We build warehouse vehicles and sell them through dealers, who install and service them.
Their customers need an under-ride lifting robot with a turntable: it drives under a four-legged table of goods, lifts it and carries it along a grid of floor codes.

1. Volume: 300 a year.
2. Payload: 1,000 kg with the table. Its centre may be 900 mm above the floor and 100 mm off the middle in any direction.
3. Tables: 1,200 mm square, with a flat underside 320 mm above the floor, a code in its middle, and 950 mm clear between the legs on all four sides. The robot must not stick out beyond the table.
4. It must raise the legs at least 30 mm off the floor within 4 s.
5. It must turn on the spot under a raised table that keeps its heading, and turn the table a quarter turn within 4 s.
6. Speed: at least 1.4 m/s laden. From full speed the brakes must stop it within 2 m, also when power fails.
7. Floor: dry sealed concrete with dips and steps of up to 10 mm.
8. Running time: 8 hours on a charge. Existing docks give 48 V and 20 A through two sprung shoes, 130 mm apart and 95 mm above the floor. The shoes stand 30 mm out of the dock and press with up to 50 N each.
9. Own mass: at most 230 kg, for dealers' lifting gear.
10. People walk in the same aisles. ISO 3691-4 applies, with an emergency stop in reach at each end.
11. Indoors, 5 to 40 °C, with dust and the odd drip from the goods.
12. A dealer's fitter with hand tools must be able to change battery and fuses without taking out the lift or the drives.

We have sheet metal, welding, machining and assembly shops. Regular suppliers do castings, forgings, plastics, rubber, gears, springs, heat treatment, plating, painting, circuit boards and cable looms.

# The design

**The room under a table**

The underside at 320 mm sets the height. I put the pads' tops at 298, which leaves 22 to drive in with. A stroke of 60 takes up that gap and raises the legs 38.

The robot must also turn between the legs while the table stands still above it. The inner corners of the legs lie 475 × √2 = 672 from the middle. A plain rectangle of 1,024 by 820 reaches 656 at its corners, only 16 short of a leg. So the plan is a circle cut by two flat sides and two short noses. With bumpers it sweeps a radius of 538 and clears the legs by 134. At 820 wide it has 65 on each side when it drives in.

The drive wheels stand on the disc's axis, 660 apart, so turning on the spot does not shift the table. One code camera looks down and one up along the same axis, so the middle must stay open.

**Grip with a tonne and with nothing**

Each wheel has a 750 W motor of 2.4 N m on a 20:1 planetary reducer. After losses that gives about 41 N m rated, or 410 N at a 200 mm wheel, and 1.57 m/s at 3,000 rpm. Rolling 1,200 kg at 1.5% takes 177 N, so the rest accelerates the robot at up to 0.5 m/s².

Wheels fixed to the frame between castors would hang free over a 10 mm dip. Sprung wheels need about 1,700 N each for rated torque at a friction of 0.24. Two of them would push with 3,400 N and lift the empty robot, which weighs 1,980 N.

So the payload itself presses the wheels down. Each sits on a rocker, 200 ahead of its pivot, with a rear castor 136 behind the pivot. The frame stands on the two pivots and on two front castors 536 ahead of them. With the load centred, each wheel gets 9,810 × 336/536 × 136/336 / 2 = 1,240 N from the payload, and about 1,700 N in all, with the robot's own weight and the castors trailing. At 2.5 degrees of rocking the wheel is 12 above or below the line of its castors.

The rockers are milled from 31.75 aluminium plate. With 2.5 kN on the wheel, 500 N m on the 14,900 mm³ left beside the pin bore and a screw hole is 34 MPa. Each pivot pin is held at both ends, in the girder and in the aluminium sill.

**Lifting around an open middle**

The lifted mass is about 1,050 kg, or 10.3 kN. A scissor with 300 mm arms that starts 40 high needs 10.3 / 0.135 = 76 kN of push. A central column blocks the cameras' view.

Three 25 × 5 ball screws on a 400 circle leave the middle free and stand almost under the slewing ring's race of 410. A load 100 off centre in a braked stop puts (981 + 750) N m on them. The worst screw then carries 3.4 + 1,730 / (1.5 × 0.2) / 1,000 = 9.2 kN, against 16.9.

One toothed belt turns all three, so they stay in step. They need 10,300 × 0.005 / (2π × 0.9) = 9.1 N m. A 750 W motor on a 12:1 right-angle reducer could give over 25 N m, which its drive limits to about 19 to spare the belt, and lifts at 20 mm/s. Ball screws run back, so the motor has a spring brake: 3.2 × 12 = 38 N m against about 7. Three chromed 25 mm posts in bronze bushes take the side loads, and metal stops lie 2 beyond each end of the stroke.

**Turning the table by itself**

A four-point slewing ring with 160 teeth of module 3 carries the disc. A 20-tooth pinion and a 50:1 reducer make 400:1, so 3,000 rpm becomes 45 degrees a second. A uniform tonne 1,200 square has 240 kg m². At 200 N m it takes 0.94 s to reach speed, and a quarter turn takes 2.9 s. The 400 W motor's brake puts 1.3 × 50 = 65 N m on a reducer rated for 110.

Nothing electric turns with the disc, so it can turn without end and needs no slip ring.

**Making 300 a year**

The frame is laser-cut steel, tabbed and welded: a 6.35 base plate, two girders and two bulkheads. Welding warps it, so the pillars under the lift deck are faced afterwards.

Lift platform and disc spider are ribbed rings, sand cast in A356, hardened to T6 and machined on their seats. A pad bears up to 4.7 kN, 75 outside the spider's hub. The rib under it, 52 by 20, takes that at 102 MPa even without help from the rim, against a yield of 165. The disc weighs about 18 kg; in steel it would add some 30 kg and use up the mass limit.

The shell is vacuum formed from 5 mm ABS, which needs draft and open undersides. The black bands at the ends bend one way only, so they are cut from sheet and bent hot. The bumpers are moulded in EPDM.

Motors, reducers, screws, bearings, castors, battery and drives are bought.

**People in the aisle**

A safety laser scanner looks forward through an open slot, with fields up to 3 m. The wheel brakes give 3.2 × 20 / 0.1 × 2 = 1,280 N, or 1.07 m/s², and stop the robot in 1.15 m.

Each bumper rides on a safety edge that trips at 2 mm and gives 10 more. At 0.1 m/s braking takes 5 mm, so reversing and docking are held to that speed. The other 5 allow 50 ms for the signal and the brakes to act; if tests show more, the speed must drop. A rear scanner would allow more, but the charging contacts, docking link and buttons take that end. A stop button sits in a corner at each end.

**Power, boards and cables**

The 48 V, 30 Ah pack gives 60 A. The robot draws 44 A at most without end, behind a 50 A fuse. The drives' supplies and the turning motor's cables run inside the girders, the link between the boards and the platform sensors' cables on their top edges. The wheel motors' cables flex between a slotted bar on the rocker and one on the girder. The platform's cables cross the stroke in a loop. Roofs cover both main boards and the servo drives under the gap round the disc.

**Building and opening it**

The lift is built on its deck and lowered over two dowels onto the pillars. The drive units come in from the sides, then platform, ring, electrics, battery and both ends. The shell has four screws and lifts off over the disc: its opening is 788, the disc 780. Belt and tensioner are reached through a hatch below.

**Check against the brief**

1. Volume: the processes suit 300 a year; not costed.
2. Payload: met by calculation, also 100 off centre; for the frame's corners see 7. A braked stop with a tonne shifts the load's line by 580 × 1.07 / 9.81 = 63. With the load 100 forward, pads 122 from the middle would fall 41 short, so they stand 220 from it both ways, which leaves 220 − 100 − 63 = 57. A light load stops harder: with 100 kg there are 1,170 N on the drive wheels, and a friction of 0.5 gives 0.5 × 1,170 / 300 = 1.95 m/s². That shifts the line by 115 and leaves 5, and a still lighter load could tip. The pads must move outward or the brakes close in steps; which of these has to be worked out. The drives hold laden starts and stops to 1.07 m/s². Stops on the brakes with light loads are to be tested.
3. Table: met, 298 high, 820 wide, 1,024 long.
4. Lift: met, 38 mm in about 3 s.
5. Turning: met by calculation, 134 clear of the legs and 2.9 s.
6. Speed: met, 1.57 m/s. Stopping: 1.15 m centred, which needs a friction of about 0.46. With the load 100 forward the tyres slide, and I estimate 1.45 m. The brakes close by springs, also when power fails, and the 2 m leave 0.35 s for that. To be tested.
7. Floor: smooth dips are met, since the drive wheels follow 12 mm. Steps are missed from a standstill: at 10 mm the 75 mm castors need 0.93 of their load as push, 4.1 kN for the front pair, and the drives' peak is 2.4. Even 125 mm wheels would need 2.8. Can the buyer ramp such steps, or must it start against them? The front castors are fast to the frame, so on a twisted floor one may carry the load of both. With every extreme at once a frame corner could yield locally, so the usual margin is missed there. The corners must be stiffened to bear that with the usual margin, which costs mass; where the metal must go, and how thick, has to be worked out. The first frame is to be proved with 1.5 times the payload.
8. Running time: 1,440 Wh over 8 hours allows 180 W on average; to be tested. Rolling laden at full speed takes 177 × 1.57 = 278 W, so the buyer must say how much of a shift it drives, and the pack may have to grow. Dock: its shoes are met, the contacts' flat faces span 87 to 102 high and lie 14.5 behind the bumper's face. A full pack has 55 V: if the docks stop at 48, a step-up converter must be added.
9. Mass: about 202 kg as drawn, which leaves 28 for the stiffer corners and the other changes; to be weighed with them.
10. Safety: a stop button at each end, 138 high and 150 inside the table's edge, met. Conformity is to be tested. People beside and behind a raised table are not yet guarded: it reaches 88 past the bumper, and its corners swing at 0.67 m/s. Sensors must be added for them, and their places worked out. Safety with a broken lift belt is missed: the table would run down onto its legs. Two belts of half the width must run side by side on the same pulleys, with a sensor that bars lifting once one has gone: either bears about half of the 19 N m, against about 7 to hold the table. How the sensor finds a broken belt, and its place and wiring, have to be worked out. Cutting one under load must show that the other stays on.
11. Drips: the boards are covered. The gap round the disc also passes over the servo drives' vents, so the control board's roof reaches out over both drives, 55 above them to leave room for air. To be tested, as are heat and dust.
12. Service: met for the battery and the main, drive and charger fuses. These fuses need only the shell off; the battery also needs the rear end unplugged, a cable tie cut and four more screws out, and then its own plugs and two screws. Missed for the three 3 A fuses, one in the drives' 24 V supply and two that feed the controls, which are soldered to the power board and need a bench. They must go into plug-in holders near the drive fuses, clear of the disc and the roof, and the power board has to be laid out anew for them.

**To be done next**

1. Work out and draw the changes under 2, 7, 10 and 12; the model below has none of them yet.
2. Hold its release until those under 2, 7 and 10, and the stops under 2, are proved; the change under 12 must follow before the first delivery.
3. Get the buyer's answers on steps, driving time and the docks' voltage.

design.py (build123d, millimetres) builds the pieces and their assembly, and ends with product, the parts list, where each made piece names the folder of its shop programs. Its other words: bodies: what moves as one, the first standing still; joins: how the copies of a body hold; joints: a tree, each at 0 in the pose drawn; stops: copies that meet at the end of a range; couples: gears, screws, belts and cables; rolls: how it runs on the floor; order: each copy with the way it comes from, and how far; show: about six seconds of the product at work; along: threaded on before the wire is fixed; carries: the load of its use; yearly: how many are made in a year; spec: the ratings, loads, sizes and flows of such a product; drives: what moves each axis; tools: tool points with their payload; harnesses: wires and cables with their ends, holds and runs, cut to length. Part 1 of 4:

FILE: design.py
"""Under-ride lifting robot for 1,000 kg: two drive wheels on rockers with the rear castors, two front castors, a three-screw lift and a turntable.

The front is at -x and the left side at -y. Millimetres and degrees.
"""

import functools
import math
from types import SimpleNamespace as Sizes

from build123d import *


def sin(angle):
    return math.sin(math.radians(angle))


def cos(angle):
    return math.cos(math.radians(angle))


def tan(angle):
    return math.tan(math.radians(angle))


def polar(radius, angle, centre=(0, 0)):
    return centre[0] + radius * cos(angle), centre[1] + radius * sin(angle)


def bolt_circle(diameter, count, start=45, centre=(0, 0)):
    return [polar(diameter / 2, start + 360 * k / count, centre) for k in range(count)]


def corners(x, y, centre=(0, 0)):
    return [(centre[0] + sx * x, centre[1] + sy * y) for sx in (-1, 1) for sy in (-1, 1)]


# ---- Stock and standards
PLATE, THICK_PLATE, SHEET = 6.35, 7.94, 3.04
SHEET_BEND, PLATE_BEND = 4, 10  # inside radii
LEAD_IN = 0.5
DEBURR, HOLE_DEBURR, OPEN_RIM = 0.5, 0.3, 100  # chamfers on cut edges that a hand meets; an opening with a shorter rim counts as a hole
PITCH = {3: 0.5, 4: 0.7, 5: 0.8, 6: 1, 8: 1.25, 10: 1.5}  # ISO 261
TAP_DRILL = {3: 2.5, 4: 3.3, 5: 4.2, 6: 5, 8: 6.8, 10: 8.5}
CLEAR = {3: 3.4, 4: 4.5, 5: 5.5, 6: 6.6, 8: 9, 10: 11}
CAP_HEAD = {3: 5.5, 4: 7, 5: 8.5, 6: 10, 8: 13, 10: 16}  # ISO 4762
COUNTERBORE = {4: 9, 6: 11, 8: 15, 10: 18}
WASHER_T = 0.8  # ISO 7089, M4
SINK_HEAD = 2.24  # ISO 10642: head over thread diameter
SIDES = (-1, 1)  # left, right

# ---- Skin
LENGTH, WIDTH, HEIGHT, GROUND = 1000, 820, 290, 20
END_R, NOSE_BLEND, CORNER_R = 526, 150, 100  # in plan: a circle cut by two sides and two noses
SHELL_FOOT, CREASE_Z, SHELL_TOP = 60, 241, 284
SLOPE, DRAFT, CROWN_R, CREASE_R = 30, 1.5, 60, 10
WALL = 3.2  # as formed from 5 mm sheet
DISC_D, DISC_GAP = 780, 4
CORNER_VIEW = 35  # the corner windows are trimmed square to this direction
WINDOW_NOSE, WINDOW_FOOT, WINDOW_HEAD, WINDOW_TOP, WINDOW_R = -114, 153, 116, 222, 48
NOSE_FOOT, NOSE_CUT, TRIM_R = 114, 215, 5
DOCK_W, DOCK_H, DOCK_Z, DOCK_EAR, DOCK_SCREWS = 35, 44, 145, 2.5, [(-25, 0), (25, 0)]
SHELL_SCREW_R, SHELL_SCREW_ANGLE, SHELL_HOLE = 490, 24.7, 7
SHELL_SCREW_Z = CREASE_Z + (END_R - (CREASE_Z - SHELL_FOOT) * tan(DRAFT) - SHELL_SCREW_R) * tan(SLOPE)
SHELL_SCREW_ANGLES = [end + side * SHELL_SCREW_ANGLE for end in (0, 180) for side in SIDES]
FASCIA_INSET, FASCIA_T, FASCIA_FOOT, FASCIA_TOP, FASCIA_END = 8.5, 3, 62, 228, 270
CARRIER_INSET = FASCIA_INSET + FASCIA_T
FASCIA_R, FASCIA_X, CARRIER_X = END_R - FASCIA_INSET, LENGTH / 2 - FASCIA_INSET, LENGTH / 2 - CARRIER_INSET
ROLL_FLAT = 5  # straight between two rolled arcs
FASCIA_SCREW_Z, FASCIA_SCREW_YS, FASCIA_SCREW_ANGLES = 72, (-85, -45, 45, 85), (-43, -35, -25, 25, 35, 43)
FASCIA_HOLE = 5.5  # room for the plastic to grow
BUMPER_TOP, BUMPER_END, BUMPER_NOTCH, BUMPER_EDGE, BUMPER_PROUD = 84, 258, 325, 6, 12
BUMPER_WALL, BUMPER_RIB, BUMPER_HOLLOW = 2.5, 3, 336
BUMPER_TAIL = [(-5, 0), (BUMPER_END, 0), (BUMPER_END, SHELL_FOOT - 1), (BUMPER_NOTCH, SHELL_FOOT - 1), (BUMPER_NOTCH + 8, BUMPER_TOP + 1), (-5, BUMPER_TOP + 1)]
EDGE_Z, EDGE_W, EDGE_WALL, RAIL_T = 45, 22, 2, 4.76  # the safety edge and its rail
RAIL_INSET, RAIL_SCREW_YS, RAIL_SCREW_ANGLES, RAIL_SCREW_X = CARRIER_INSET - RAIL_T, (-90, 90), (-39, -27, 27, 39), 296
SCAN_Z, SCAN_SLOT, SCAN_W = 166, 16, 500  # the scanner's open slot of 180 degrees, black in the black band
LAMP_ANGLE, LAMP_Z = 34, 197
LAMP_OUTLINE = [(-92, 15, 3), (-58, -15, 14), (72, -8, 14), (88, 15, 5)]  # toward the side, up, corner radius
LENS_WALL, LENS_PROUD, LENS_FLANGE, LENS_DEPTH, LENS_BOSS, LENS_PILOT = 2, 1, 5, 16, 6, 2.3
LAMP_SCREWS = [(-48, 2), (48, 2)]
STOP_ANGLE, STOP_HOLE, STOP_BEZEL, BUTTON_Z, BUTTON_ANGLES, BUTTON_HOLE = -32, 22.3, 29.5, 138, (-37, -41), 19.2
WELL_D, WELL_BORE, WELL_DEPTH, WELL_FLOOR, WELL_RIM = 53, 48, 7, 3, 6  # the latched head stands out far enough to be twisted, and behind the end of the bumper's travel
POWER_BUTTON_Z, RELEASE_ANGLE, RELEASE_Z, RELEASE_W, RELEASE_H = 99, 31, 68, 34, 26
SONAR_Y, SONAR_Z, SONAR_PITCH, SONAR_D = 62, 205, 32, 16
CONTACT_Y, CONTACT_W, CONTACT_FOOT, CONTACT_Z, CONTACT_SCREWS = 65, 56, 87, 106, [(-22, -10), (-9, -10)]
TERMINAL, NUT_POCKET, NUT_POCKET_DEPTH, TERMINAL_ROOM = (-22, 10), (14, 8.3), 5, 10
BLOCK_DEPTH, BLOCK_FOOT, BLOCK_R, BLOCK_THREAD = 30, 62, 2, 13
BLOCK_SCREWS = [(y - CONTACT_Y, FASCIA_SCREW_Z - CONTACT_Z) for y in FASCIA_SCREW_YS[2:]]
CARRIER_Y = WIDTH / 2 - BUMPER_PROUD - CARRIER_INSET
CARRIER_TABS = [(CARRIER_X - 22, side * 116) for side in SIDES] + [(272, side * (CARRIER_Y - 22)) for side in SIDES]
TAB_W, TAB_L, CARRIER_T, CARRIER_BEND = 26, 33, 4.76, 5
SILL_Y, SILL_HALF = 405, BUMPER_END - 1.5
SILL_T, SILL_H, SILL_LIP = 25.4, 60.325, 6  # the sill is the frame's outer beam
SILL_SCREWS, SILL_DOWELS = corners(120, 389) + corners(238, 389), [(160, side * 388) for side in SIDES]

# ---- Frame
FLOOR = GROUND + PLATE  # top of the base plate
GIRDER_Y, GIRDER_TOP, BULKHEAD_X = 246, 186, 248  # inner faces
BULKHEAD_HALF, BULKHEAD_LOW, MAST_TOP = 378, 88, 197
WELD_TAB, WELD_TAB_DEPTH, SLOT_PLAY = 30, 5, 0.25
GIRDER_TABS, BULKHEAD_TABS = (-215, -115, 115, 215), (-110, 110)
MOTOR_WINDOW = [(56, 39, 40), (56, 161, 40), (-45, 161, 30), (-98, 134, 15), (-98, 74, 15), (-45, 39, 30)]  # the motor's leads and their bracket pass at its front
CASTOR_X, CASTOR_Y, CASTOR_H, CASTOR_D, CASTOR_TRAIL, CASTOR_BOLTS, CASTOR_HOLE = 336, 244, 105, 75, 22, 40, 162
CASTOR_WHEEL_W, CASTOR_WHEEL_YS = 22, (7, 30)  # four narrow wheels, each on its own bearings, so that it swivels with little scrub
CASTORS = corners(CASTOR_X, CASTOR_Y)
CASTOR_SCREWS = [at for centre in CASTORS for at in corners(CASTOR_BOLTS, CASTOR_BOLTS, centre)]
BOX_HALF, BOX_LEG_END, BOX_END, BOX_TONGUE, BOX_TOP = 82, 376, 396, 132, CASTOR_H + THICK_PLATE
BOX_SCREWS = [(-60, 40), (48, -54)]
BOX_HOLES = [(x, side * y) for x, y in BOX_SCREWS for side in SIDES]
SHELF_T, SHELF_Z, SHELF_YS = 4.76, 135, (148, 316)
SHELF_TOP = SHELF_Z + SHELF_T
WHEEL_NOTCH = 100
HATCH_R, HATCH_GAP, HATCH_T, HATCH_DROP, HATCH_POSTS = 42, 1.5, 2.28, 30, [(-145, 42), (70, -121), (70, 121)]
PILLAR_D, PILLAR_SPIGOT, DECK_Z, DECK_T = 25, 12, 55, 15.88
DECK_TOP = DECK_Z + DECK_T
DECK_PILLARS = corners(226, 62) + corners(165, 220) + [(64, side * 222) for side in SIDES]
DECK_DOWELS, DOWEL_D, DOWEL_L, DOWEL_SLOT, DOWEL_PLAY = [(end * 190, -140) for end in SIDES], 8, 16, 12, 0.03
POST_R, POST_W = 458, 30
TIE_XS, TIE_DROPS, TIE_SLOT, POST_TIE_Z = (-210, -110, 100, 200), (11, 29), (40, 7), 198

# ---- Drive units
TRACK, WHEEL_D, WHEEL_W, TREAD = 660, 200, 50, 8
RIM_GROOVES, RIM_GROOVE_W, RIM_GROOVE_DEPTH = (-14, 0, 14), 6, 1.5
AXLE_Z = WHEEL_D / 2
WHEEL_WEB, WHEEL_WEB_T, WHEEL_RIM_T, WHEEL_PILOT, WHEEL_PCD = 5, 10, 7, 40, 63  # web: from the wheel's middle
WHEEL_RATIO, REDUCER_SEAT, REDUCER_PCD, REDUCER_FLANGE, REDUCER_FLANGE_T, REDUCER_BACK = 20, 100, 118, 136, 9, 36
# Laden, the rockers put 1,700 N on each drive wheel and 2,000 to 2,200 N on each castor. With the load's centre 0.9 m high the front castors stay down
# to 230 off centre at rest, to 170 at rated torque, and centred to 2.6 m/s2. The front pair takes 6,200 N in a stop on the brakes, and 7,700 N with the load 100 forward
# and the tyres sliding at a friction of 0.5. One castor is rated for that alone, as on a twisted floor.
PIVOT_X, PIVOT_Z, PIN_D, PIVOT_BUSH_D, PIVOT_BUSH_L, BUSH_FLANGE, END_PLAY = 200, 55, 25, 28, 15, 1.5, 0.4
PIN_END_D, PIN_BODY_D, PIN_SEAT = 20, 34, 18
ROCKER_T, ROCKER_NOSE, ROCKER_TAIL = 31.75, -136, 242
ROCKER_Y = GIRDER_Y + PLATE + END_PLAY + BUSH_FLANGE + ROCKER_T / 2
BUFFER_X, BUFFER_ZS, BUFFER_D, BUFFER_H, BUFFER_STUD = -122, (56, 104), 25, 15, 18  # the seats under and on the rocker's nose
LUG_W, LUG_L, LUG_T, LUG_TAB, LUG_Z = 36, 34, 9.53, 20, sum(BUFFER_ZS) - FLOOR
ARM_T, ARM_W, ARM_HEEL, ARM_SCREW_XS, ARM_THREAD = 15.88, 78, 160, (172, 200, 228), 22
ROCK = (-2.5, 2.5)  # the wheel goes 12 under or over the castors' level
GUARD_T, GUARD_W, GUARD_XS, GUARD_Z, GUARD_FOOT = 1.9, 76, (-116, 154), 214, 24
GUARD_SCREW_XS = [x + side * 15 for x, side in zip(GUARD_XS, SIDES)]

# ---- Servo motors and right-angle reducers
MOTOR_750 = Sizes(square=80, pilot=70, circle=90, screw=5, shaft=19, key=6, reach=35, length=150, rotor=42, flange=8)
MOTOR_400 = Sizes(square=60, pilot=50, circle=70, screw=4, shaft=14, key=5, reach=30, length=135, rotor=30, flange=8)
LIFT_GEAR = Sizes(motor=MOTOR_750, ratio=12, body=80, height=79, neck=85, pilot=60, circle=98, shaft=15, reach=43, seat=26, key=5, key_length=20)
TURN_GEAR = Sizes(motor=MOTOR_400, ratio=50, body=80, height=90, neck=76, pilot=60, circle=98, shaft=20, reach=39, seat=34, key=6, key_length=32)
WHEEL_LEADS, LIFT_LEADS, END_GLANDS, GLAND = (20, 37), (112, 138), 10, 6  # glands, behind the motor's face
ROUND_CASE_D, LEAD_DUCT_W = 78, 24  # the wheel motors are round behind their flanges, and so clear the lift belt by 2 with the rocker on its stop
LEAD_RISE = 15  # the wheel motors are turned so that their leads point at the drives
ENCODER_D, ENCODER_H, ENCODER_SHAFT, ENCODER_EAR, ENCODER_HOLES = 36, 22, 8, 2, [(-24, 0), (24, 0)]
GEAR_FLANGE, GEAR_SHOULDER, SET_SCREW_L = 10, 5, 16
KEY_DEPTH = {5: 3, 6: 3.5}  # in the shaft, DIN 6885

# ---- Lift
STROKE, OVERRUN, SCREW_LEAD, LIFT_CIRCLE = 60, 2, 5, 400
SCREWS, GUIDES = bolt_circle(LIFT_CIRCLE, 3, 180), bolt_circle(LIFT_CIRCLE, 3, 0)
DECK_L, DECK_W, DECK_NOTCH, CAMERA_HOLE = 486, 472, (98, 96), 70
BEARING_D, BEARING_BORE, BEARING_W, BEARING_Z = 47, 20, 14, 62  # 7204 B
BEARING_TOP = BEARING_Z + 2 * BEARING_W
HOUSING_D, HOUSING_FLANGE, HOUSING_FLANGE_T, HOUSING_PCD, HOUSING_TOP = 57, 82, 8, 70, 96
NUT_Z, NUT_D, NUT_L, NUT_FLANGE, NUT_FLANGE_T, NUT_PCD, SCREW_D, SCREW_TOP = 105, 40, 51, 62, 10, 51, 25, 222  # 2505
SLEEVE_D, SPIGOT_L, SCREW_ROOM = 65, 4, 32
GUIDE_D, GUIDE_FOOT, GUIDE_SEAT, GUIDE_BUSH_D, GUIDE_BUSH_L = 25, 44, 8, 32, 25
STAND_D, STAND_NECK, STAND_SPIGOT, STAND_PCD, COLLAR_D, COLLAR_T = 66, 44, 42, 54, 35, 5
LIFT_DRIVE, IDLER, IDLER_D, IDLER_HEAD = (-100, -96), (-117, -18), 85, 10
IDLER_SCREW = polar(5, 135, IDLER)  # the eccentric is at half its throw
BELT_PITCH, BELT_W, BELT_TEETH, BELT_BACK, BELT_LAND, BELT_TOOTH = 8, 20, 178, 1.55, 0.69, 3.2  # HTD 1424-8M
PULLEY_TEETH, PULLEY_Z, PULLEY_L = 24, DECK_TOP - LIFT_GEAR.reach, LIFT_GEAR.seat
PULLEY_R = PULLEY_TEETH * BELT_PITCH / (2 * math.pi)
FLAG_SIZE, FLAG_Z = 6, 9  # a steel screw head on the front sleeve; the sleeve itself stays out of the sensors' range
LIMIT_ZS = [NUT_Z + NUT_FLANGE_T + FLAG_Z + rise for rise in (0, STROKE)]
PLATFORM_Z, PLATFORM_T, PLATFORM_WEB, PLATFORM_RING, SPOKE_W, SPOKE_ANGLES = 200, 26, 12, (172, 208), 26, (-30, 90, 210)
PLATFORM_TOP, SPOKE_T, EAR_R, EAR_ROOT, EAR_SEAT = PLATFORM_Z + PLATFORM_T, 12, 60, 211, 215
CAST_DRAFT, CAST_STOCK, CAMERA_GRIP = 2, 4, 10
FLOAT = 0.4  # posts and sleeves find their line in the platform's seats before their screws are tightened
CAMERA_SIDE, CAMERA_H, CAMERA_HOLES, CAMERA_BACK_Z = 60, 34, [(-18, 0), (18, 0)], 134
BRIDGE_HOLES = [(-57, -12), (-57, 12)]
HOME_R, HOME_H = 114, 10
HOME_HOLES = [polar(r, SPOKE_ANGLES[0]) for r in (92, 102)]
HANGER_R, HANGER_DROP = 143, 108
TOOLING_HOLES = [polar(124, angle) for angle in SPOKE_ANGLES]  # they hold the platform while its underside is cut
CLAMP_HOLES, CLAMP_RECESS, CLAMP_RECESS_DEPTH, REST_D = bolt_circle(sum(PLATFORM_RING), 3, 30), 18, 4, 22  # sunk screws hold the castings while their tops are cut
HANGER_HOLES = [polar(HANGER_R + step, SPOKE_ANGLES[0]) for step in (-7, 7)]

# ---- Turntable
MODULE, RING_TEETH, PINION_TEETH, BACKLASH, PINION_W, END_WASHER_T = 3, 160, 20, 0.2, 24, 4
PINION_L, PINION_HUB = TURN_GEAR.seat + 1, 36
PINION_ANGLE, TURN_HEADING = 42, 245
PINION_AT = polar(MODULE * (RING_TEETH + PINION_TEETH) / 2, PINION_ANGLE)
PINION_Z = PLATFORM_TOP - PLATFORM_WEB + TURN_GEAR.reach - TURN_GEAR.seat
RING_BORE, RACE_D, RING_H, RING_STEP = 340, 410, 25, 5
RING_PILOT, RING_PILOT_W, RING_PILOT_H = RING_BORE - 0.1, 10, CAST_STOCK
INNER_BOLTS, OUTER_BOLTS = bolt_circle(372, 12, 15), bolt_circle(444, 12, 15)
TOP_T = 4.76
SPIDER_Z, SPIDER_TOP = PLATFORM_TOP + RING_STEP + RING_H, HEIGHT - TOP_T
SPIDER_T, SPIDER_PILOT = SPIDER_TOP - SPIDER_Z, RACE_D - 0.2
SPIDER_HUB, SPIDER_RIM, SPIDER_RIB, SPIDER_DEPTH, SPIDER_SPIGOT = (197, 236), (358, 386), 13, 20, 3
PADS, PAD_D, PAD_H, PAD_SPIGOT = corners(220, 220), 66, 8, 24
RIB_ANGLES, WIDE_RIB_ANGLES, SPIDER_THREAD = [15, 75, 105, 165], [math.degrees(math.atan2(y, x)) for x, y in PADS[2:]], 10
SPIDER_FEET = [polar(way * sum(SPIDER_RIM) / 2, angle) for angle in RIB_ANGLES[:2] + WIDE_RIB_ANGLES[:1] for way in (1, -1)]  # they carry the rim while the top is cut
RECESS_D, RECESS_DEPTH, RECESS_LIP, GLASS_D, GLASS_T = 196, 21, 4, 90, 3
CUP_FLANGE_D, CUP_FLANGE_T, CUP_FLOOR, LEDGE_D, LEDGE_DEPTH = 248, 8, 5, 154, 9
CENTRE_SCREWS = bolt_circle(2 * HOME_R, 8, 0)
RIM_SCREWS = [at for angle in (48, 54) for at in corners(*polar(366, angle))]
SKIRT_T, SKIRT_FOOT, SKIRT_H, SKIRT_SCREW_Z, SKIRT_SEAM = 2, 220, 64, 275, 0.5  # the seam in degrees
SKIRT_ANGLES = [2, *range(40, 360, 40), 358]

# ---- Electrics
BATTERY_X, BATTERY_SIZE = 360, (160, 286, 186)
BATTERY_HOLES, BATTERY_FOOT, FOOT_END, FOOT_W, TONGUE_W = [(BATTERY_X + 91, side * 70) for side in SIDES], 4, 461, 170, 120
OUTLET_AT, OUTLET_SIZE, OUTLET_Z = (420, -10), (40, 50, 24), 14  # the mouth of the pack's socket, on its lid and outside the disc
TRAY_TOP, TRAY_X, TRAY_HALF = BOX_TOP + PLATE, (-262, -408), 345
TRAY_SCREWS = [(-CASTOR_X - x, side * (CASTOR_Y + y)) for side in SIDES for x, y in BOX_SCREWS]
DRIVE_SIZE, DRIVES = (100, 150, 36), [(-314, side * 168) for side in SIDES]
DRIVE_HOLES = corners(40, 81)
CONTROL_AT, CONTROL_SIZE, POWER_AT, POWER_SIZE, BOARD_HOLES = (-346, 0), (120, 150), (330, 237), (130, 170), corners(54, 69)
LAMP_BOARD_SIZE, BOARD_T, BOARD_R, STANDOFF = (120, 20), 1.6, 3, 10
ROOF_T, CONTROL_ROOM, POWER_ROOM = 1.52, 80, 60
CONTROL_ROOF = [(67, 90, 10), (88, 110, 10), (88, 246, 10), (-10, 246, 10), (-67, 90, 10)]  # the right half; it reaches out over the drive
FUSES, FUSE_PEG = [(30, 50), (14, 50), (57, -28)], 2.4  # left drive, right drive, charger; all fuses stand outside the disc and the roof
INLET_AT, INLET_PITCH, MAIN_FUSE_AT, MAIN_FUSE_PITCH, FUSE_TAB, POST_SIDE = (56, 3), 18, (25, 18), 30, 0.8, 10
POST_PINS, POST_PIN_HOLE = [(x, y) for x in (-4, 0, 4) for y in (-4, 0, 4)], 1.85
POWER_ROOF = [(-67, -90, 10), (64, -90, 10), (64, -66, 10), (4, 6, 100), (-50, 80, 8), (-67, 80, 8)]
SCANNER_AT, SCANNER_SIZE, SCANNER_HOLES = (-449, 0), (76, 80, 80), [(0, -47), (0, 47)]
SAFETY_AT, CHOPPER_AT, RADIO_AT, SPEAKER_AT = (-312, -320), (-330, -95), (-312, 320), (-330, 60)
UNIT_HOLES = [(-44, 0), (44, 0)]  # the ears of the four small units
EAR_T, SAFETY_W, SAFETY_H, RADIO_H, MOUNT_H, LIMIT_L, STOP_DEPTH, BUTTON_DEPTH = 3, 45, 44, 26, 5, 30, 29, 22
SOCKET_Z, MOTOR_SOCKET, ENCODER_SOCKET, BUS_SOCKET, SPEED_SOCKETS, SPEED_SOCKET_Z = 19, 58, 34, (-16, 0), (29, 15), 37
MOTOR_CABLE_R, FEEDBACK_CABLE_R, SPEED_CABLE_R = 4.25, 3.05, 2.5
BAR_W, BAR_DROP, BAR_SCREWS = 26, 23, [(-7, -16), (7, -16)]  # the slotted brackets that the motors' cables are tied to
BAR_X, BAR_Z, BAR_L, ROCKER_BAR_R, ROCKER_BAR_L = -212, TRAY_TOP + SOCKET_Z - MOTOR_CABLE_R, 153, 74, 60


# ---- Features that many pieces share
def on_z(z):
    return Plane.XY.offset(z)


def under(z):
    """The plane at z, looking down, with x kept."""
    return Plane((0, 0, z), x_dir=(1, 0, 0), z_dir=(0, 0, -1))


def facing(angle, radius=0, z=0, across=0):
    """An upright plane that looks outward in that direction; its y is up."""
    at = polar(across, angle + 90, polar(radius, angle))
    return Plane((*at, z), x_dir=(-sin(angle), cos(angle), 0), z_dir=(cos(angle), sin(angle), 0))


def boss(d, z0, z1, at=((0, 0),), on=Plane.XY, mode=Mode.ADD):
    with BuildSketch(on.offset(z0)) as circles:
        with Locations(*at):
            Circle(d / 2)
    extrude(circles.sketch, amount=z1 - z0, mode=mode)


def hole(d, z0, z1, at=((0, 0),), on=Plane.XY):
    boss(d, z0, z1, at, on, Mode.SUBTRACT)


def pad(length, width, z0, z1, at=((0, 0),), radius=0, on=Plane.XY, mode=Mode.ADD):
    with BuildSketch(on.offset(z0)) as outlines:
        with Locations(*at):
            if radius:
                RectangleRounded(length, width, radius)
            else:
                Rectangle(length, width)
    extrude(outlines.sketch, amount=z1 - z0, mode=mode)


def pocket(length, width, z0, z1, at=((0, 0),), radius=0, on=Plane.XY):
    pad(length, width, z0, z1, at, radius, on, Mode.SUBTRACT)


def drilled_depth(size, depth):
    return depth + 3 * PITCH[size]


def tapped(size, z, depth, at=((0, 0),), on=Plane.XY):
    """Blind threads from the face at z; a negative depth goes down."""
    hole(size, z, z + depth, at, on)
    hole(TAP_DRILL[size], z, z + math.copysign(drilled_depth(size, abs(depth)), depth), at, on)


def outline(points, on=Plane.XY):
    """A sketch through (x, y) or (x, y, corner radius)."""
    with BuildSketch(on) as sketch:
        Polygon(*[p[:2] for p in points], align=None)
        for x, y, radius in (p for p in points if len(p) == 3):
            fillet(sketch.vertices().sort_by_distance((x, y, 0))[0], radius)
    return sketch.sketch


def deburred(blank):
    """A flat piece with its outline and its large openings chamfered on both faces."""
    with BuildPart() as plate:
        add(blank)
        rims = [wire for face in plate.faces().filter_by(Plane.XY) for wire in face.wires() if wire.length > OPEN_RIM]
        chamfer([edge for rim in rims for edge in rim.edges()], DEBURR)
    return plate.part


def chamfered(points):
    """A turned contour from (diameter, z) or (diameter, z, chamfer), as (radius, z)."""
    plain = [Vector(p[0] / 2, p[1]) for p in points]
    result = []
    for k, p in enumerate(points):
        near = (plain[k - 1], plain[(k + 1) % len(plain)]) if len(p) == 3 else ()
        result += [plain[k] + (q - plain[k]).normalized() * p[2] for q in near] or [plain[k]]
    return [(v.X, v.Y) for v in result]


def turn(points):
    revolve(outline(chamfered(points), Plane.XZ), Axis.Z)


def groove(floor_d, width, z):
    """A turned groove, with its middle at z."""
    with BuildSketch(on_z(z)) as ring:
        Circle(floor_d)
        Circle(floor_d / 2, mode=Mode.SUBTRACT)
    extrude(ring.sketch, amount=width / 2, both=True, mode=Mode.SUBTRACT)


def folded(points, thickness, radius, on):
    """The section of a bent strip: the metal lies left of the line through the points."""
    line = [Vector(p) for p in points]
    ways = [(b - a).normalized() for a, b in zip(line, line[1:])]
    near, far = [], []
    for p, a, b in zip(line, ways[:1] + ways, ways + ways[-1:]):
        q = p + Vector(-a.Y - b.Y, a.X + b.X) * (thickness / (1 + a.dot(b)))
        radii = [(), ()] if a == b else [(radius + thickness,), (radius,)][:: 1 if a.cross(b).Z > 0 else -1]
        near.append((p.X, p.Y, *radii[0]))
        far.append((q.X, q.Y, *radii[1]))
    return outline(near + far[::-1], on)


def gear_outline(teeth, z):
    """Involute teeth of 20 degrees, the first on +x."""
    pitch = MODULE * teeth / 2
    base, root, tip = pitch * cos(20), pitch - 1.25 * MODULE, pitch + MODULE

    def half(r):
        roll = math.acos(min(base / r, 1))
        return math.degrees((math.pi * MODULE / 2 - BACKLASH) / (2 * pitch) + tan(20) - math.radians(20) - math.tan(roll) + roll)

    low, edges = max(base, root), []
    for k in range(teeth):
        middle = 360 * k / teeth
        for side in SIDES:
            flank = [polar(r, middle + side * half(r)) for r in (low, pitch, tip)]
            edges.append(Edge.make_three_point_arc(*flank))
            if low > root:
                edges.append(Edge.make_line(polar(root, middle + side * half(low)), flank[0]))
        edges.append(Edge.make_three_point_arc(*[polar(tip, middle + side * half(tip)) for side in (-1, 0, 1)]))
        edges.append(Edge.make_line(polar(root, middle + half(low)), polar(root, middle + 360 / teeth - half(low))))
    return Pos(0, 0, z) * Face(Wire(edges))


# ---- Skin
def plan(inset, sides=True):
    """The body seen from above, so far inside the shell's foot."""
    with BuildSketch() as sketch:
        Circle(END_R - inset)
        Rectangle(LENGTH - 2 * inset, WIDTH - 2 * inset if sides else 3 * END_R, mode=Mode.INTERSECT)
        fillet([v for v in sketch.vertices() if abs(v.X) > LENGTH / 2 - inset - 1], NOSE_BLEND - inset)
        if sides:
            fillet([v for v in sketch.vertices() if abs(v.Y) > WIDTH / 2 - inset - 1], CORNER_R - inset)
    return sketch.sketch


def end_plan(inset, start, z, proud=0):
    """One end of the plan from x = start outward, with short straights between its arcs. It may stand proud from corner to corner."""
    nose_arm, corner_arm = END_R - NOSE_BLEND, END_R + proud - CORNER_R
    first = math.degrees(math.acos((LENGTH / 2 - NOSE_BLEND) / math.hypot(nose_arm, ROLL_FLAT)) + math.atan(ROLL_FLAT / nose_arm))
    last = math.degrees(math.asin((WIDTH / 2 - CORNER_R) / math.hypot(corner_arm, ROLL_FLAT)) - math.atan(ROLL_FLAT / corner_arm))
    arcs = [(polar(ROLL_FLAT, first - 90, polar(nose_arm, first)), NOSE_BLEND + proud, 0, first), ((0, 0), END_R + proud, first, last),
            (polar(ROLL_FLAT, last + 90, polar(corner_arm, last)), CORNER_R, last, 90)]
    with BuildSketch(on_z(z)) as sketch:
        with BuildLine():
            here = (LENGTH / 2 + proud - inset, 0)
            for centre, radius, a, b in arcs:
                arc = CenterArc(centre, radius - inset, a, b - a)
                Line(here, arc @ 0)
                here = arc @ 1
            Polyline(here, (start, WIDTH / 2 - inset), (start, 0))
            mirror(about=Plane.XZ)
        make_face()
    return sketch.sketch


def end_body(inset, start, z0, z1, mode=Mode.ADD, proud=0):
    extrude(end_plan(inset, start, z0, proud), amount=z1 - z0, dir=(0, 0, 1), mode=mode)


def bumper_band(inset, start, z0, z1, mode=Mode.ADD):
    """As end_body at the ends, but parallel to the bumper's face round the corners too."""
    end_body(inset + BUMPER_PROUD, start, z0, z1, mode, BUMPER_PROUD)


def sector(a, b, z0, z1, mode=Mode.ADD):
    extrude(outline([(0, 0), polar(LENGTH, a), polar(LENGTH, b)], on_z(z0)), amount=z1 - z0, mode=mode)


@functools.cache
def skin(inset, foot=SHELL_FOOT):
    """The solid under the shell: drafted walls, and a sloping shoulder that the flat sides cut into arches."""
    drop = 20
    with BuildPart() as crown:
        eaves = Pos(0, 0, CREASE_Z - drop) * plan((CREASE_Z - SHELL_FOOT) * tan(DRAFT) - drop / tan(SLOPE) + inset / sin(SLOPE), sides=False)
        extrude(eaves, amount=SHELL_TOP - inset - CREASE_Z + drop, taper=90 - SLOPE)
        fillet(crown.faces().sort_by(Axis.Z)[-1].edges(), CROWN_R - inset)
        extrude(eaves, amount=drop - CREASE_Z)
    with BuildPart() as body:
        extrude(Pos(0, 0, foot) * plan(inset + (foot - SHELL_FOOT) * tan(DRAFT)), amount=HEIGHT, taper=DRAFT)
        add(crown.part, mode=Mode.INTERSECT)
        walls = [e for f in body.faces() if abs(f.normal_at().Z) < 0.1 for e in f.edges()]
        roofs = [e for f in body.faces() if f.normal_at().Z > 0.1 for e in f.edges()]
        fillet([e for e in walls if e in roofs], CREASE_R - inset)
    return body.part


def corner_window(side, end):
    """The shell's cut-out over one corner; at the front it runs on into the nose."""
    below = SHELL_FOOT - 12
    foot = WINDOW_FOOT + (WINDOW_FOOT - WINDOW_HEAD) * 12 / (WINDOW_TOP - SHELL_FOOT)
    nose = WINDOW_NOSE - (20 if end else 0)
    return [(side * nose, below), (side * foot, below), (side * WINDOW_HEAD, WINDOW_TOP, WINDOW_R), (side * nose, WINDOW_TOP, TRIM_R)][::side]


def shoulder(angle):
    """The plane on the shell's shoulder under one of its screws."""
    return Plane((*polar(SHELL_SCREW_R, angle), SHELL_SCREW_Z), z_dir=(*polar(sin(SLOPE), angle), cos(SLOPE)))


def make_shell():
    with BuildPart() as shell:
        add(skin(0))
        add(skin(WALL, SHELL_FOOT - 5), mode=Mode.SUBTRACT)
        hole(DISC_D + 2 * DISC_GAP, CREASE_Z, HEIGHT)
        for end, top in ((0, NOSE_FOOT), (180, WINDOW_TOP)):
            pocket(2 * NOSE_CUT, 2 * top, 0, END_R, on=facing(end))
            for side in SIDES:
                extrude(outline(corner_window(side, end), facing(end + side * CORNER_VIEW)), amount=2 * END_R, mode=Mode.SUBTRACT)
        pocket(DOCK_W, DOCK_H, 0, END_R, [(0, DOCK_Z)], TRIM_R, facing(0))
        for angle in SHELL_SCREW_ANGLES:
            hole(SHELL_HOLE, -8, 2, on=shoulder(angle))
    return shell.part


def lamp_outline(side, on, grow=0, stretch=1):
    with BuildSketch(on) as sketch:
        add(outline([(side * u * stretch, v, r) for u, v, r in LAMP_OUTLINE][::side]))
        if grow:
            offset(amount=grow)
    return sketch.sketch


def fascia_screw_planes():
    return [facing(0, FASCIA_X, FASCIA_SCREW_Z, y) for y in FASCIA_SCREW_YS] + [facing(a, FASCIA_R, FASCIA_SCREW_Z) for a in FASCIA_SCREW_ANGLES]


@functools.cache
def fascia():
    """The black band round one end, with two lamps and a stop button."""
    with BuildPart() as band:
        end_body(FASCIA_INSET, FASCIA_END, FASCIA_FOOT, FASCIA_TOP)
        end_body(CARRIER_INSET, 0, FASCIA_FOOT, FASCIA_TOP, Mode.SUBTRACT)
        for side in SIDES:
            loft([lamp_outline(side, facing(side * LAMP_ANGLE, r, LAMP_Z), stretch=r / (FASCIA_R - 12)) for r in (FASCIA_R - 25, FASCIA_R + 5)], ruled=True, mode=Mode.SUBTRACT)
        hole(WELL_BORE + 1, -10, 1, on=facing(STOP_ANGLE, FASCIA_R, BUTTON_Z))
        for plane in fascia_screw_planes():
            hole(FASCIA_HOLE, -10, 1, on=plane)
    return band.part


def front_fascia_blank():
    with BuildPart() as band:
        add(fascia())
        hole(SONAR_D + 0.4, -10, 1, [(side * SONAR_PITCH / 2, 0) for side in SIDES], facing(0, FASCIA_X, SONAR_Z, -SONAR_Y))
    return band.part


def make_front_fascia():
    with BuildPart() as band:
        add(front_fascia_blank())
        pocket(SCAN_W, SCAN_SLOT, 0, END_R, [(0, SCAN_Z)], TRIM_R, facing(0))
    return band.part


def make_rear_fascia():
    with BuildPart() as band:
        add(fascia())
        nose = facing(0, FASCIA_X)
        for plane in [facing(a, FASCIA_R, BUTTON_Z) for a in BUTTON_ANGLES] + [facing(0, FASCIA_X, POWER_BUTTON_Z)]:
            hole(BUTTON_HOLE, -10, 1, on=plane)
        pocket(DOCK_W, DOCK_H, -10, 1, [(0, DOCK_Z)], TRIM_R, nose)
        pocket(CONTACT_W + 1, SHEET + 1.5, -10, 1, [(side * CONTACT_Y, CONTACT_Z + SHEET / 2) for side in SIDES], 0, nose)
        pocket(RELEASE_W, RELEASE_H, -10, 1, radius=TRIM_R, on=facing(RELEASE_ANGLE, FASCIA_R, RELEASE_Z))
    return band.part


def lens(side):
    """A shallow cup that follows the fascia, with a bonding flange and two bosses for the lamp board."""
    axis = Plane((0, 0, -FASCIA_R), x_dir=(1, 0, 0), z_dir=(0, 1, 0))
    back = on_z(-LENS_DEPTH)
    with BuildPart() as flange:
        extrude(lamp_outline(side, back, LENS_FLANGE), amount=LENS_DEPTH)
        boss(2 * (FASCIA_R - FASCIA_T), -30, 30, on=axis, mode=Mode.INTERSECT)
    with BuildPart() as room:
        extrude(lamp_outline(side, back, -LENS_WALL), amount=LENS_DEPTH + 2, taper=1)
        boss(2 * (FASCIA_R + LENS_PROUD - LENS_WALL), -30, 30, on=axis, mode=Mode.INTERSECT)
    with BuildPart() as cup:
        extrude(lamp_outline(side, back), amount=LENS_DEPTH + 2, taper=1)
        boss(2 * (FASCIA_R + LENS_PROUD), -30, 30, on=axis, mode=Mode.INTERSECT)
        add(flange.part)
        hole(2 * (FASCIA_R - FASCIA_T - LENS_WALL), -30, 30, on=axis)
        add(room.part, mode=Mode.SUBTRACT)
        with BuildSketch(back):
            with Locations(*LAMP_SCREWS):
                Circle(LENS_BOSS / 2)
        extrude(amount=LENS_DEPTH - 2.5, taper=-1)
        with BuildSketch(back):
            with Locations(*LAMP_SCREWS):
                Circle(LENS_PILOT / 2 + 0.05)
        extrude(amount=LENS_DEPTH - 4, taper=0.5, mode=Mode.SUBTRACT)
    return cup.part


def make_lamp_lens_a():
    return lens(1)


def make_lamp_lens_b():
    with BuildPart() as cup:
        mirror(lens(1), about=Plane.YZ)
    return cup.part


EDGE_FOOT, EDGE_TOP = EDGE_Z - EDGE_W / 2, EDGE_Z + EDGE_W / 2


def bumper_body(inset):
    with BuildPart() as body:
        end_body(inset, 0, GROUND + inset, BUMPER_TOP - inset, proud=BUMPER_PROUD)
        fillet([e for e in body.edges().filter_by(Plane.XY) if e.center().X > 1], BUMPER_EDGE - inset)
    return body.part


@functools.cache
def make_front_bumper():
    """A thin hollow skin that rides on the safety edge, between two ribs, from end to end. The edge trips after 2 mm and gives 10 more."""
    with BuildPart() as ribs:
        pad(2 * LENGTH, LENGTH, EDGE_FOOT - BUMPER_WALL, EDGE_TOP + BUMPER_WALL)
        pocket(2 * LENGTH, LENGTH, EDGE_FOOT, EDGE_TOP)
        end_body(BUMPER_WALL + BUMPER_RIB, 0, GROUND, BUMPER_TOP, Mode.SUBTRACT, BUMPER_PROUD)
    with BuildPart() as hollow:
        add(bumper_body(BUMPER_WALL))
        pocket(2 * BUMPER_HOLLOW, LENGTH, EDGE_TOP, BUMPER_TOP)
        add(ribs.part, mode=Mode.SUBTRACT)
    with BuildPart() as bumper:
        add(bumper_body(0))
        add(hollow.part, mode=Mode.SUBTRACT)
        bumper_band(CARRIER_INSET, -1, GROUND, BUMPER_TOP, Mode.SUBTRACT)
        bumper_band(RAIL_INSET, -1, EDGE_FOOT - 0.5, EDGE_TOP + 0.5, Mode.SUBTRACT)
        end_body(FASCIA_INSET, -1, FASCIA_FOOT - 1, BUMPER_TOP, Mode.SUBTRACT)
        extrude(outline(BUMPER_TAIL, Plane.XZ), amount=WIDTH, both=True, mode=Mode.SUBTRACT)
    return bumper.part


def rail_screw_planes():
    """On the carrier's outer face."""
    return ([facing(0, CARRIER_X, EDGE_Z, y) for y in RAIL_SCREW_YS] + [facing(a, END_R - CARRIER_INSET, EDGE_Z) for a in RAIL_SCREW_ANGLES]
            + [facing(side * 90, CARRIER_Y, EDGE_Z, -side * RAIL_SCREW_X) for side in SIDES])


def make_bumper_rail():
    """It carries the safety edge and the bumper, so that both come off with eight screws and bare the fascia's. Its ends spring over the carrier's."""
    with BuildPart() as rail:
        bumper_band(RAIL_INSET, BUMPER_END + 1, EDGE_FOOT, EDGE_TOP)
        bumper_band(CARRIER_INSET, 0, EDGE_FOOT, EDGE_TOP, Mode.SUBTRACT)
        hole(9, -1, 10, on=facing(0, CARRIER_X, EDGE_Z))  # for the safety edge's lead
        for plane in rail_screw_planes():
            hole(4, -1, 10, on=plane)
    return rail.part


def make_rear_bumper():
    with BuildPart() as bumper:
        add(make_front_bumper())
        pocket(RELEASE_W, RELEASE_H, 0, END_R, [(polar(FASCIA_R, RELEASE_ANGLE)[1], RELEASE_Z)], TRIM_R, facing(0))
    return bumper.part


@functools.cache
def carrier(rear):
    """The steel band behind a bumper: four feet, and a raised back behind the buttons."""
    foot, back_top = FLOOR + CARRIER_T + CARRIER_BEND + 0.6, SCAN_Z - SCAN_SLOT / 2
    with BuildPart() as profile:
        pad(2 * LENGTH, LENGTH, foot, BUMPER_TOP)
        sector(BUTTON_ANGLES[1] - 2, STOP_ANGLE + 4, foot, back_top)
        sector(STOP_ANGLE - 3, STOP_ANGLE + 3, foot, BUTTON_Z + WELL_D / 2 + WELL_RIM)
        if rear:
            pad(2 * LENGTH, 64, foot, DOCK_Z + 36)
    with BuildPart() as band:
        bumper_band(CARRIER_INSET, BUMPER_END + 1, foot, FASCIA_TOP)
        bumper_band(CARRIER_INSET + CARRIER_T, 0, foot, FASCIA_TOP, Mode.SUBTRACT)
        add(profile.part, mode=Mode.INTERSECT)
        for (x, y), way in zip(CARRIER_TABS, ((1, 0), (1, 0), (0, -1), (0, 1))):
            plane = Plane((x, y, 0), x_dir=(*way, 0), z_dir=(way[1], -way[0], 0))
            extrude(folded([(22 - TAB_L, FLOOR), (22, FLOOR), (22, foot + 1)], CARRIER_T, CARRIER_BEND, plane), amount=TAB_W / 2, both=True)
        hole(CLEAR[5] + 0.9, FLOOR, foot, CARRIER_TABS)
        for plane, size in zip(fascia_screw_planes(), [CLEAR[4] if rear else 4] * len(FASCIA_SCREW_YS) + [4] * len(FASCIA_SCREW_ANGLES)):
            hole(size, -10, 0, on=plane)
        for plane in rail_screw_planes():
            hole(CLEAR[5], -10, 1, on=plane)
        hole(WELL_D + 0.4, -10, 0, on=facing(STOP_ANGLE, FASCIA_R, BUTTON_Z))
        hole(9, -10, 0, on=facing(0, FASCIA_X, EDGE_Z))  # for the safety edge's lead
        if rear:
            for plane in [facing(a, FASCIA_R, BUTTON_Z) for a in BUTTON_ANGLES] + [facing(0, FASCIA_X, POWER_BUTTON_Z), facing(RELEASE_ANGLE, FASCIA_R, RELEASE_Z)]:
                hole(BUTTON_HOLE + 0.6, -10, 0, on=plane)
            pocket(DOCK_W, DOCK_H, -10, 0, radius=TRIM_R, on=facing(0, FASCIA_X, DOCK_Z))
            hole(3, -10, 0, DOCK_SCREWS, facing(0, FASCIA_X, DOCK_Z))
    return band.part


def make_front_carrier():
    return carrier(False)


def make_rear_carrier():
    return carrier(True)


WELL_LIP = WELL_DEPTH - 1
STOP_WELL = [(STOP_HOLE + 0.2, -WELL_FLOOR), (WELL_D, -WELL_FLOOR, LEAD_IN), (WELL_D, WELL_LIP, LEAD_IN), (WELL_BORE, WELL_LIP, LEAD_IN), (WELL_BORE, 0), (STOP_HOLE + 0.2, 0)]


def make_stop_well():
    """A cup, welded into the carrier, that sets the stop button back. The origin is the button's seat."""
    with BuildPart() as well:
        turn(STOP_WELL)
    return well.part


def make_contact_block():
    """Origin: the middle of the top edge that lies on the carrier."""
    with BuildPart() as block:
        pad(BLOCK_DEPTH, CONTACT_W, BLOCK_FOOT - CONTACT_Z, 0, [(-BLOCK_DEPTH / 2, 0)], BLOCK_R)
        tapped(5, 0, -BLOCK_THREAD, CONTACT_SCREWS)
        tapped(4, 0, -BLOCK_THREAD, BLOCK_SCREWS, facing(0))
        with BuildSketch():  # holds the terminal's nut, so that the cable lug is clamped metal on metal
            with Locations(TERMINAL):
                SlotOverall(*NUT_POCKET, rotation=90)
        extrude(amount=-NUT_POCKET_DEPTH, mode=Mode.SUBTRACT)
        hole(CLEAR[5], -TERMINAL_ROOM, 0, [TERMINAL])
    return block.part


def make_charging_contact():
    face = CARRIER_T + FASCIA_T + 3 + SHEET
    with BuildPart() as contact:
        extrude(folded([(face, CONTACT_FOOT - CONTACT_Z), (face, SHEET), (-BLOCK_DEPTH, SHEET)], SHEET, SHEET_BEND, Plane.XZ), amount=CONTACT_W / 2, both=True)
        hole(CLEAR[5], 0, SHEET, CONTACT_SCREWS + [TERMINAL])
    return contact.part


SILL_INNER, SILL_TOP = SILL_Y - SILL_T, GROUND + SILL_H
SILL_BORES, SILL_SET_Y = [(side * PIVOT_X, PIVOT_Z) for side in SIDES], SILL_INNER + PIN_SEAT / 2
SILL_SLOTS, SILL_SLOT_TOP = [(side * SILL_DOWELS[1][0], SILL_DOWELS[1][1] + 2) for side in SIDES], GROUND + DOWEL_L + 1


def make_sill():
    """Drawn on the right. It carries the pivot pin's outer end, and has that seat and the dowel's slot twice, so that it fits either side."""
    with BuildPart() as sill:
        pad(2 * SILL_HALF, SILL_T, GROUND, SILL_TOP, [(0, SILL_Y - SILL_T / 2)])
        pocket(LENGTH, 2 * (SILL_Y - SILL_LIP), GROUND, FLOOR)
        hole(PIN_END_D, 0, PIN_SEAT + 2, SILL_BORES, facing(90, SILL_INNER))
        chamfer([e for e in sill.faces().sort_by(Axis.Y)[0].edges() if e.is_closed], LEAD_IN)
        hole(5, PIVOT_Z, SILL_TOP, [(x, SILL_SET_Y) for x, _ in SILL_BORES])
        hole(CLEAR[8] + 0.5, GROUND, SILL_TOP, SILL_SCREWS[1::2])
        with BuildSketch(on_z(FLOOR)):
            with Locations(*[(x, y - SILL_T) for x, y in SILL_SLOTS]):
                SlotCenterToCenter(2 * SILL_T, DOWEL_D + 0.1, rotation=90)
        extrude(amount=SILL_SLOT_TOP - FLOOR, mode=Mode.SUBTRACT)
    return sill.part


# ---- Frame
GUARD_SCREWS = [(x, side * TRACK / 2) for side in SIDES for x in GUARD_SCREW_XS]
SPEAKER_SCREWS = [(SPEAKER_AT[0] + x, SPEAKER_AT[1] + y) for x, y in UNIT_HOLES]
CHOPPER_SCREWS = [(CHOPPER_AT[0] + x, CHOPPER_AT[1] + y) for x, y in UNIT_HOLES]
CARRIER_SCREWS = [(end * x, end * y) for end in (1, -1) for x, y in CARRIER_TABS]
BASE_THREADS = {8: SILL_SCREWS, 6: BATTERY_HOLES, 5: CARRIER_SCREWS + GUARD_SCREWS, 4: SPEAKER_SCREWS + CHOPPER_SCREWS}


def hatch_outline(margin):
    with BuildSketch() as sketch:
        Polygon(SCREWS[0], LIFT_DRIVE, *SCREWS[1:], align=None)
        offset(amount=margin)
    return sketch.sketch


def belt_hatch_blank():
    """It shuts the opening through which the belt is changed and tightened, and carries the floor camera's glass."""
    with BuildPart() as hatch:
        extrude(hatch_outline(HATCH_R - HATCH_GAP), amount=HATCH_T)
        hole(GLASS_D - 12, 0, HATCH_T)
        hole(CLEAR[4], 0, HATCH_T, HATCH_POSTS)
    return hatch.part


def make_belt_hatch():
    return deburred(belt_hatch_blank())


def base_plate_blank():
    with BuildPart() as plate:
        with BuildSketch():
            add(end_plan(CARRIER_INSET + BUMPER_PROUD + 0.2, 0, 0, BUMPER_PROUD))
            mirror(about=Plane.YZ)
            Rectangle(2 * SILL_HALF, WIDTH - 2 * (CARRIER_INSET + 0.2))
            with Locations(*[(0, side * (GIRDER_Y + PLATE + 100)) for side in SIDES]):
                RectangleRounded(2 * WHEEL_NOTCH, 200, 12, mode=Mode.SUBTRACT)
            with Locations(*CASTORS):
                Circle(CASTOR_HOLE / 2, mode=Mode.SUBTRACT)
            add(hatch_outline(HATCH_R), mode=Mode.SUBTRACT)
            with Locations(*DECK_PILLARS, *DECK_DOWELS):
                Circle(PILLAR_SPIGOT / 2, mode=Mode.SUBTRACT)
            with Locations(SPEAKER_AT, *bolt_circle(30, 6, 0, SPEAKER_AT)):
                Circle(4, mode=Mode.SUBTRACT)
            with Locations(*[(x, side * (GIRDER_Y + PLATE / 2)) for x in GIRDER_TABS for side in SIDES]):
                Rectangle(WELD_TAB + SLOT_PLAY, PLATE + SLOT_PLAY, mode=Mode.SUBTRACT)
            with Locations(*[(end * (BULKHEAD_X + PLATE / 2), y) for y in BULKHEAD_TABS for end in SIDES]):
                Rectangle(PLATE + SLOT_PLAY, WELD_TAB + SLOT_PLAY, mode=Mode.SUBTRACT)
        extrude(amount=PLATE)
        for size, places in BASE_THREADS.items():
            hole(size, 0, PLATE, places)
        hole(DOWEL_D, 0, PLATE, SILL_DOWELS)
    return plate.part

def make_base_plate():
    """Its underside lies open, so the mouths of the holes and slots are broken there too."""
    with BuildPart() as plate:
        add(deburred(base_plate_blank()))
        underside = plate.faces().filter_by(Plane.XY).sort_by(Axis.Z)[0]
        chamfer([edge for rim in underside.inner_wires() if rim.length < OPEN_RIM for edge in rim.edges()], HOLE_DEBURR)
    return plate.part


GIRDER_THREADS = [(BAR_X + x, BAR_Z + z) for x, z in BAR_SCREWS]


def make_girder():
    """Drawn flat: y is the height above the floor."""
    with BuildPart() as girder:
        with BuildSketch():
            add(outline([(-BULKHEAD_X, FLOOR), (BULKHEAD_X, FLOOR), (BULKHEAD_X, GIRDER_TOP, 12), (-BULKHEAD_X, GIRDER_TOP, 12)]))
            with Locations(*[(x, FLOOR) for x in GIRDER_TABS]):
                Rectangle(WELD_TAB, 2 * WELD_TAB_DEPTH)
            add(outline(MOTOR_WINDOW), mode=Mode.SUBTRACT)
            with Locations(*[(x, GIRDER_TOP - drop) for x in TIE_XS for drop in TIE_DROPS]):
                SlotOverall(*TIE_SLOT, mode=Mode.SUBTRACT)
            with Locations((BUFFER_X, LUG_Z + LUG_T / 2)):
                Rectangle(LUG_TAB + SLOT_PLAY, LUG_T + SLOT_PLAY, mode=Mode.SUBTRACT)
        extrude(amount=PLATE)
        hole(PIN_END_D, 0, PLATE, [(PIVOT_X, PIVOT_Z)])
        hole(4, 0, PLATE, GIRDER_THREADS)
    return girder.part


def make_stop_lug():
    """The rocker's upper buffer meets it. y runs outward from the girder's face."""
    with BuildPart() as lug:
        extrude(outline([(-LUG_W / 2, 0), (LUG_W / 2, 0), (LUG_W / 2, LUG_L, 8), (-LUG_W / 2, LUG_L, 8)]), amount=LUG_T)
        pad(LUG_TAB, 2 * WELD_TAB_DEPTH, 0, LUG_T)
    return lug.part


def make_bulkhead():
    """Drawn flat: y is the height above the floor. At the front its mast carries the lift's limit sensors; at the rear it stops the battery, and its notch holds the battery's tongue down."""
    half = [(BULKHEAD_HALF, FLOOR), (BULKHEAD_HALF, BULKHEAD_LOW, 12), (GIRDER_Y + PLATE, BULKHEAD_LOW, 6), (GIRDER_Y + PLATE, BOX_TOP), (145, BOX_TOP, 10), (120, BULKHEAD_LOW, 10),
            (16, BULKHEAD_LOW, 8), (16, MAST_TOP, 8)]
    with BuildPart() as bulkhead:
        with BuildSketch():
            add(outline(half + [(-p[0], *p[1:]) for p in half[::-1]]))
            with Locations(*[(y, FLOOR) for y in BULKHEAD_TABS]):
                Rectangle(WELD_TAB, 2 * WELD_TAB_DEPTH)
            with Locations((0, FLOOR)):
                Rectangle(TONGUE_W + 2, 2 * (BATTERY_FOOT + 0.7), mode=Mode.SUBTRACT)
        extrude(amount=PLATE)
        hole(8, 0, PLATE, [(0, z) for z in LIMIT_ZS])  # M8 x 1
    return bulkhead.part


def make_castor_box():
    """Origin: on the floor under the castor's swivel; the open end toward the bulkhead is at -x."""
    start = BULKHEAD_X + PLATE - CASTOR_X
    with BuildPart() as box:
        section = [(-BOX_HALF, FLOOR), (-BOX_HALF, CASTOR_H), (BOX_HALF, CASTOR_H), (BOX_HALF, FLOOR)]
        extrude(folded(section, THICK_PLATE, PLATE_BEND, Plane.YZ.offset(start)), amount=BOX_LEG_END - CASTOR_X - start, dir=(1, 0, 0))
        pad(2 * (BOX_END - CASTOR_X), BOX_TONGUE, CASTOR_H, BOX_TOP, radius=10)
        hole(8, CASTOR_H, BOX_TOP, corners(CASTOR_BOLTS, CASTOR_BOLTS))
        hole(4, CASTOR_H, BOX_TOP, BOX_HOLES)
    return box.part


def make_board_shelf():
    """It carries the power board over the right rear castor, and is open to the side for the castor's arm."""
    start, (leg, edge) = BULKHEAD_X + PLATE, SHELF_YS
    with BuildPart() as shelf:
        extrude(folded([(leg + SHELF_T, FLOOR), (leg + SHELF_T, SHELF_Z), (edge, SHELF_Z)], SHELF_T, CARRIER_BEND, Plane.YZ.offset(start)), amount=BOX_END - start, dir=(1, 0, 0))
        hole(4, SHELF_Z, SHELF_TOP, POWER_POSTS)
    return shelf.part


PILLAR_L, PILLAR_THREAD = DECK_Z - FLOOR, 17
PILLAR = [(0, -5), (PILLAR_SPIGOT - 0.3, -5, LEAD_IN), (PILLAR_SPIGOT - 0.3, 0), (PILLAR_D, 0), (PILLAR_D, PILLAR_L), (0, PILLAR_L)]


def make_pillar():
    with BuildPart() as pillar:
        turn(PILLAR)
        tapped(8, PILLAR_L, -PILLAR_THREAD)
    return pillar.part


def make_dowel_pillar():
    with BuildPart() as pillar:
        turn(PILLAR)
        hole(DOWEL_D, PILLAR_L - DOWEL_L, PILLAR_L)
    return pillar.part


POST_SEAT = shoulder(0).offset(-WALL - 0.12)


def make_shell_post():
    seat = POST_SEAT.origin
    knee = (POST_R, seat.Z + (seat.X - POST_R) * tan(SLOPE))
    with BuildPart() as post:
        extrude(folded([polar(12, -SLOPE, (seat.X, seat.Z)), knee, (POST_R, FLOOR)], PLATE, PLATE_BEND, Plane.XZ), amount=POST_W / 2, both=True)
        hole(5, -PLATE, 0, on=POST_SEAT)
        pocket(9, 6.5, -PLATE, PLATE, [(0, side * 6.5) for side in SIDES], 2, facing(0, POST_R, POST_TIE_Z))  # for a cable tie
    return post.part


# ---- Drive unit
ROCKER_PIVOT = (PIVOT_X, PIVOT_Z - AXLE_Z)
ROCKER_BOLTS = bolt_circle(REDUCER_PCD, 6, 30 - LEAD_RISE)
ROCKER_BAR_AT = polar(-MOTOR_CABLE_R, 90 - LEAD_RISE, polar(-ROCKER_BAR_R, -LEAD_RISE))
ROCKER_THREADS = [polar(z, 90 - LEAD_RISE, polar(x, -LEAD_RISE, ROCKER_BAR_AT)) for x, z in BAR_SCREWS]
ROCKER_THREAD = 9


def rocker_outline():
    """Seen along the axle, which is the origin; y is up."""
    r, seat, (chin, brow) = REDUCER_FLANGE / 2, CASTOR_H - AXLE_Z, [z - AXLE_Z for z in BUFFER_ZS]
    return outline([(ROCKER_NOSE, chin, 1), (-78, chin, 20), (-40, -r, 40), (ROCKER_TAIL, -r, 20), (ROCKER_TAIL, seat, 2),
                    (ARM_HEEL - 10, seat, 20), (35, r, 50), (-45, r, 50), (-102, brow, 12), (ROCKER_NOSE, brow, 1)])


def make_rocker():
    with BuildPart() as rocker:
        extrude(rocker_outline(), amount=ROCKER_T / 2, both=True)
        hole(REDUCER_SEAT, -ROCKER_T, ROCKER_T)
        hole(PIVOT_BUSH_D, -ROCKER_T, ROCKER_T, [ROCKER_PIVOT])
        chamfer([e for e in rocker.edges().filter_by(GeomType.CIRCLE) if e.is_closed], LEAD_IN)
        hole(8, -ROCKER_T, ROCKER_T, ROCKER_BOLTS)
        tapped(10, AXLE_Z - CASTOR_H, ARM_THREAD, [(x, 0) for x in ARM_SCREW_XS], Plane.XZ)
        for z, side in zip(BUFFER_ZS, SIDES):
            tapped(6, AXLE_Z - z, side * (BUFFER_STUD + 2), [(BUFFER_X, 0)], Plane.XZ)
            tapped(4, side * ROCKER_T / 2, -side * ROCKER_THREAD, ROCKER_THREADS)  # in both faces, so that it fits either side
    return rocker.part


ARM_SCREWS = [(x, side * ROCKER_Y) for side in SIDES for x in ARM_SCREW_XS]


def make_castor_arm():
    """Drawn on the right. It reaches from the rocker's tail over the bulkhead to the rear castor."""
    inner, outer, (x, y) = ROCKER_Y - 14, ROCKER_Y + 16, CASTORS[3]
    with BuildPart() as arm:
        extrude(outline([(ARM_HEEL, inner, 4), (x - 66, inner, 8), (x - 52, y - 52, 12), (x + 52, y - 52, 12), (x + 52, y + 52, 12), (x - 68, inner + ARM_W, 40), (215, inner + ARM_W, 40),
                         (ARM_HEEL, outer, 4)]), amount=ARM_T)
        hole(CLEAR[10], 0, ARM_T, ARM_SCREWS[3:])
        hole(50, 0, ARM_T, CASTORS[3:])
        hole(8, 0, ARM_T, CASTOR_SCREWS[12:])
    return arm.part


# The pin's z runs outward from the girder's face. Its two shoulders give the rocker its end play; a set screw in the groove stops it turning.
PIN_FIT, PIN_END_FIT, PIN_GROOVE_D, PIN_GROOVE_W = PIN_D - 0.04, PIN_END_D - 0.04, 19, 6
PIN_JOURNAL, PIN_SPAN = 2 * (ROCKER_Y - GIRDER_Y - PLATE), SILL_INNER - GIRDER_Y - PLATE
PIVOT_PIN = [(0, -PLATE - 2), (PIN_END_FIT, -PLATE - 2, 1), (PIN_END_FIT, 0), (PIN_FIT, 0, 1), (PIN_FIT, PIN_JOURNAL), (PIN_BODY_D, PIN_JOURNAL, LEAD_IN), (PIN_BODY_D, PIN_SPAN, LEAD_IN),
             (PIN_END_FIT, PIN_SPAN), (PIN_END_FIT, PIN_SPAN + PIN_SEAT, 1), (0, PIN_SPAN + PIN_SEAT)]
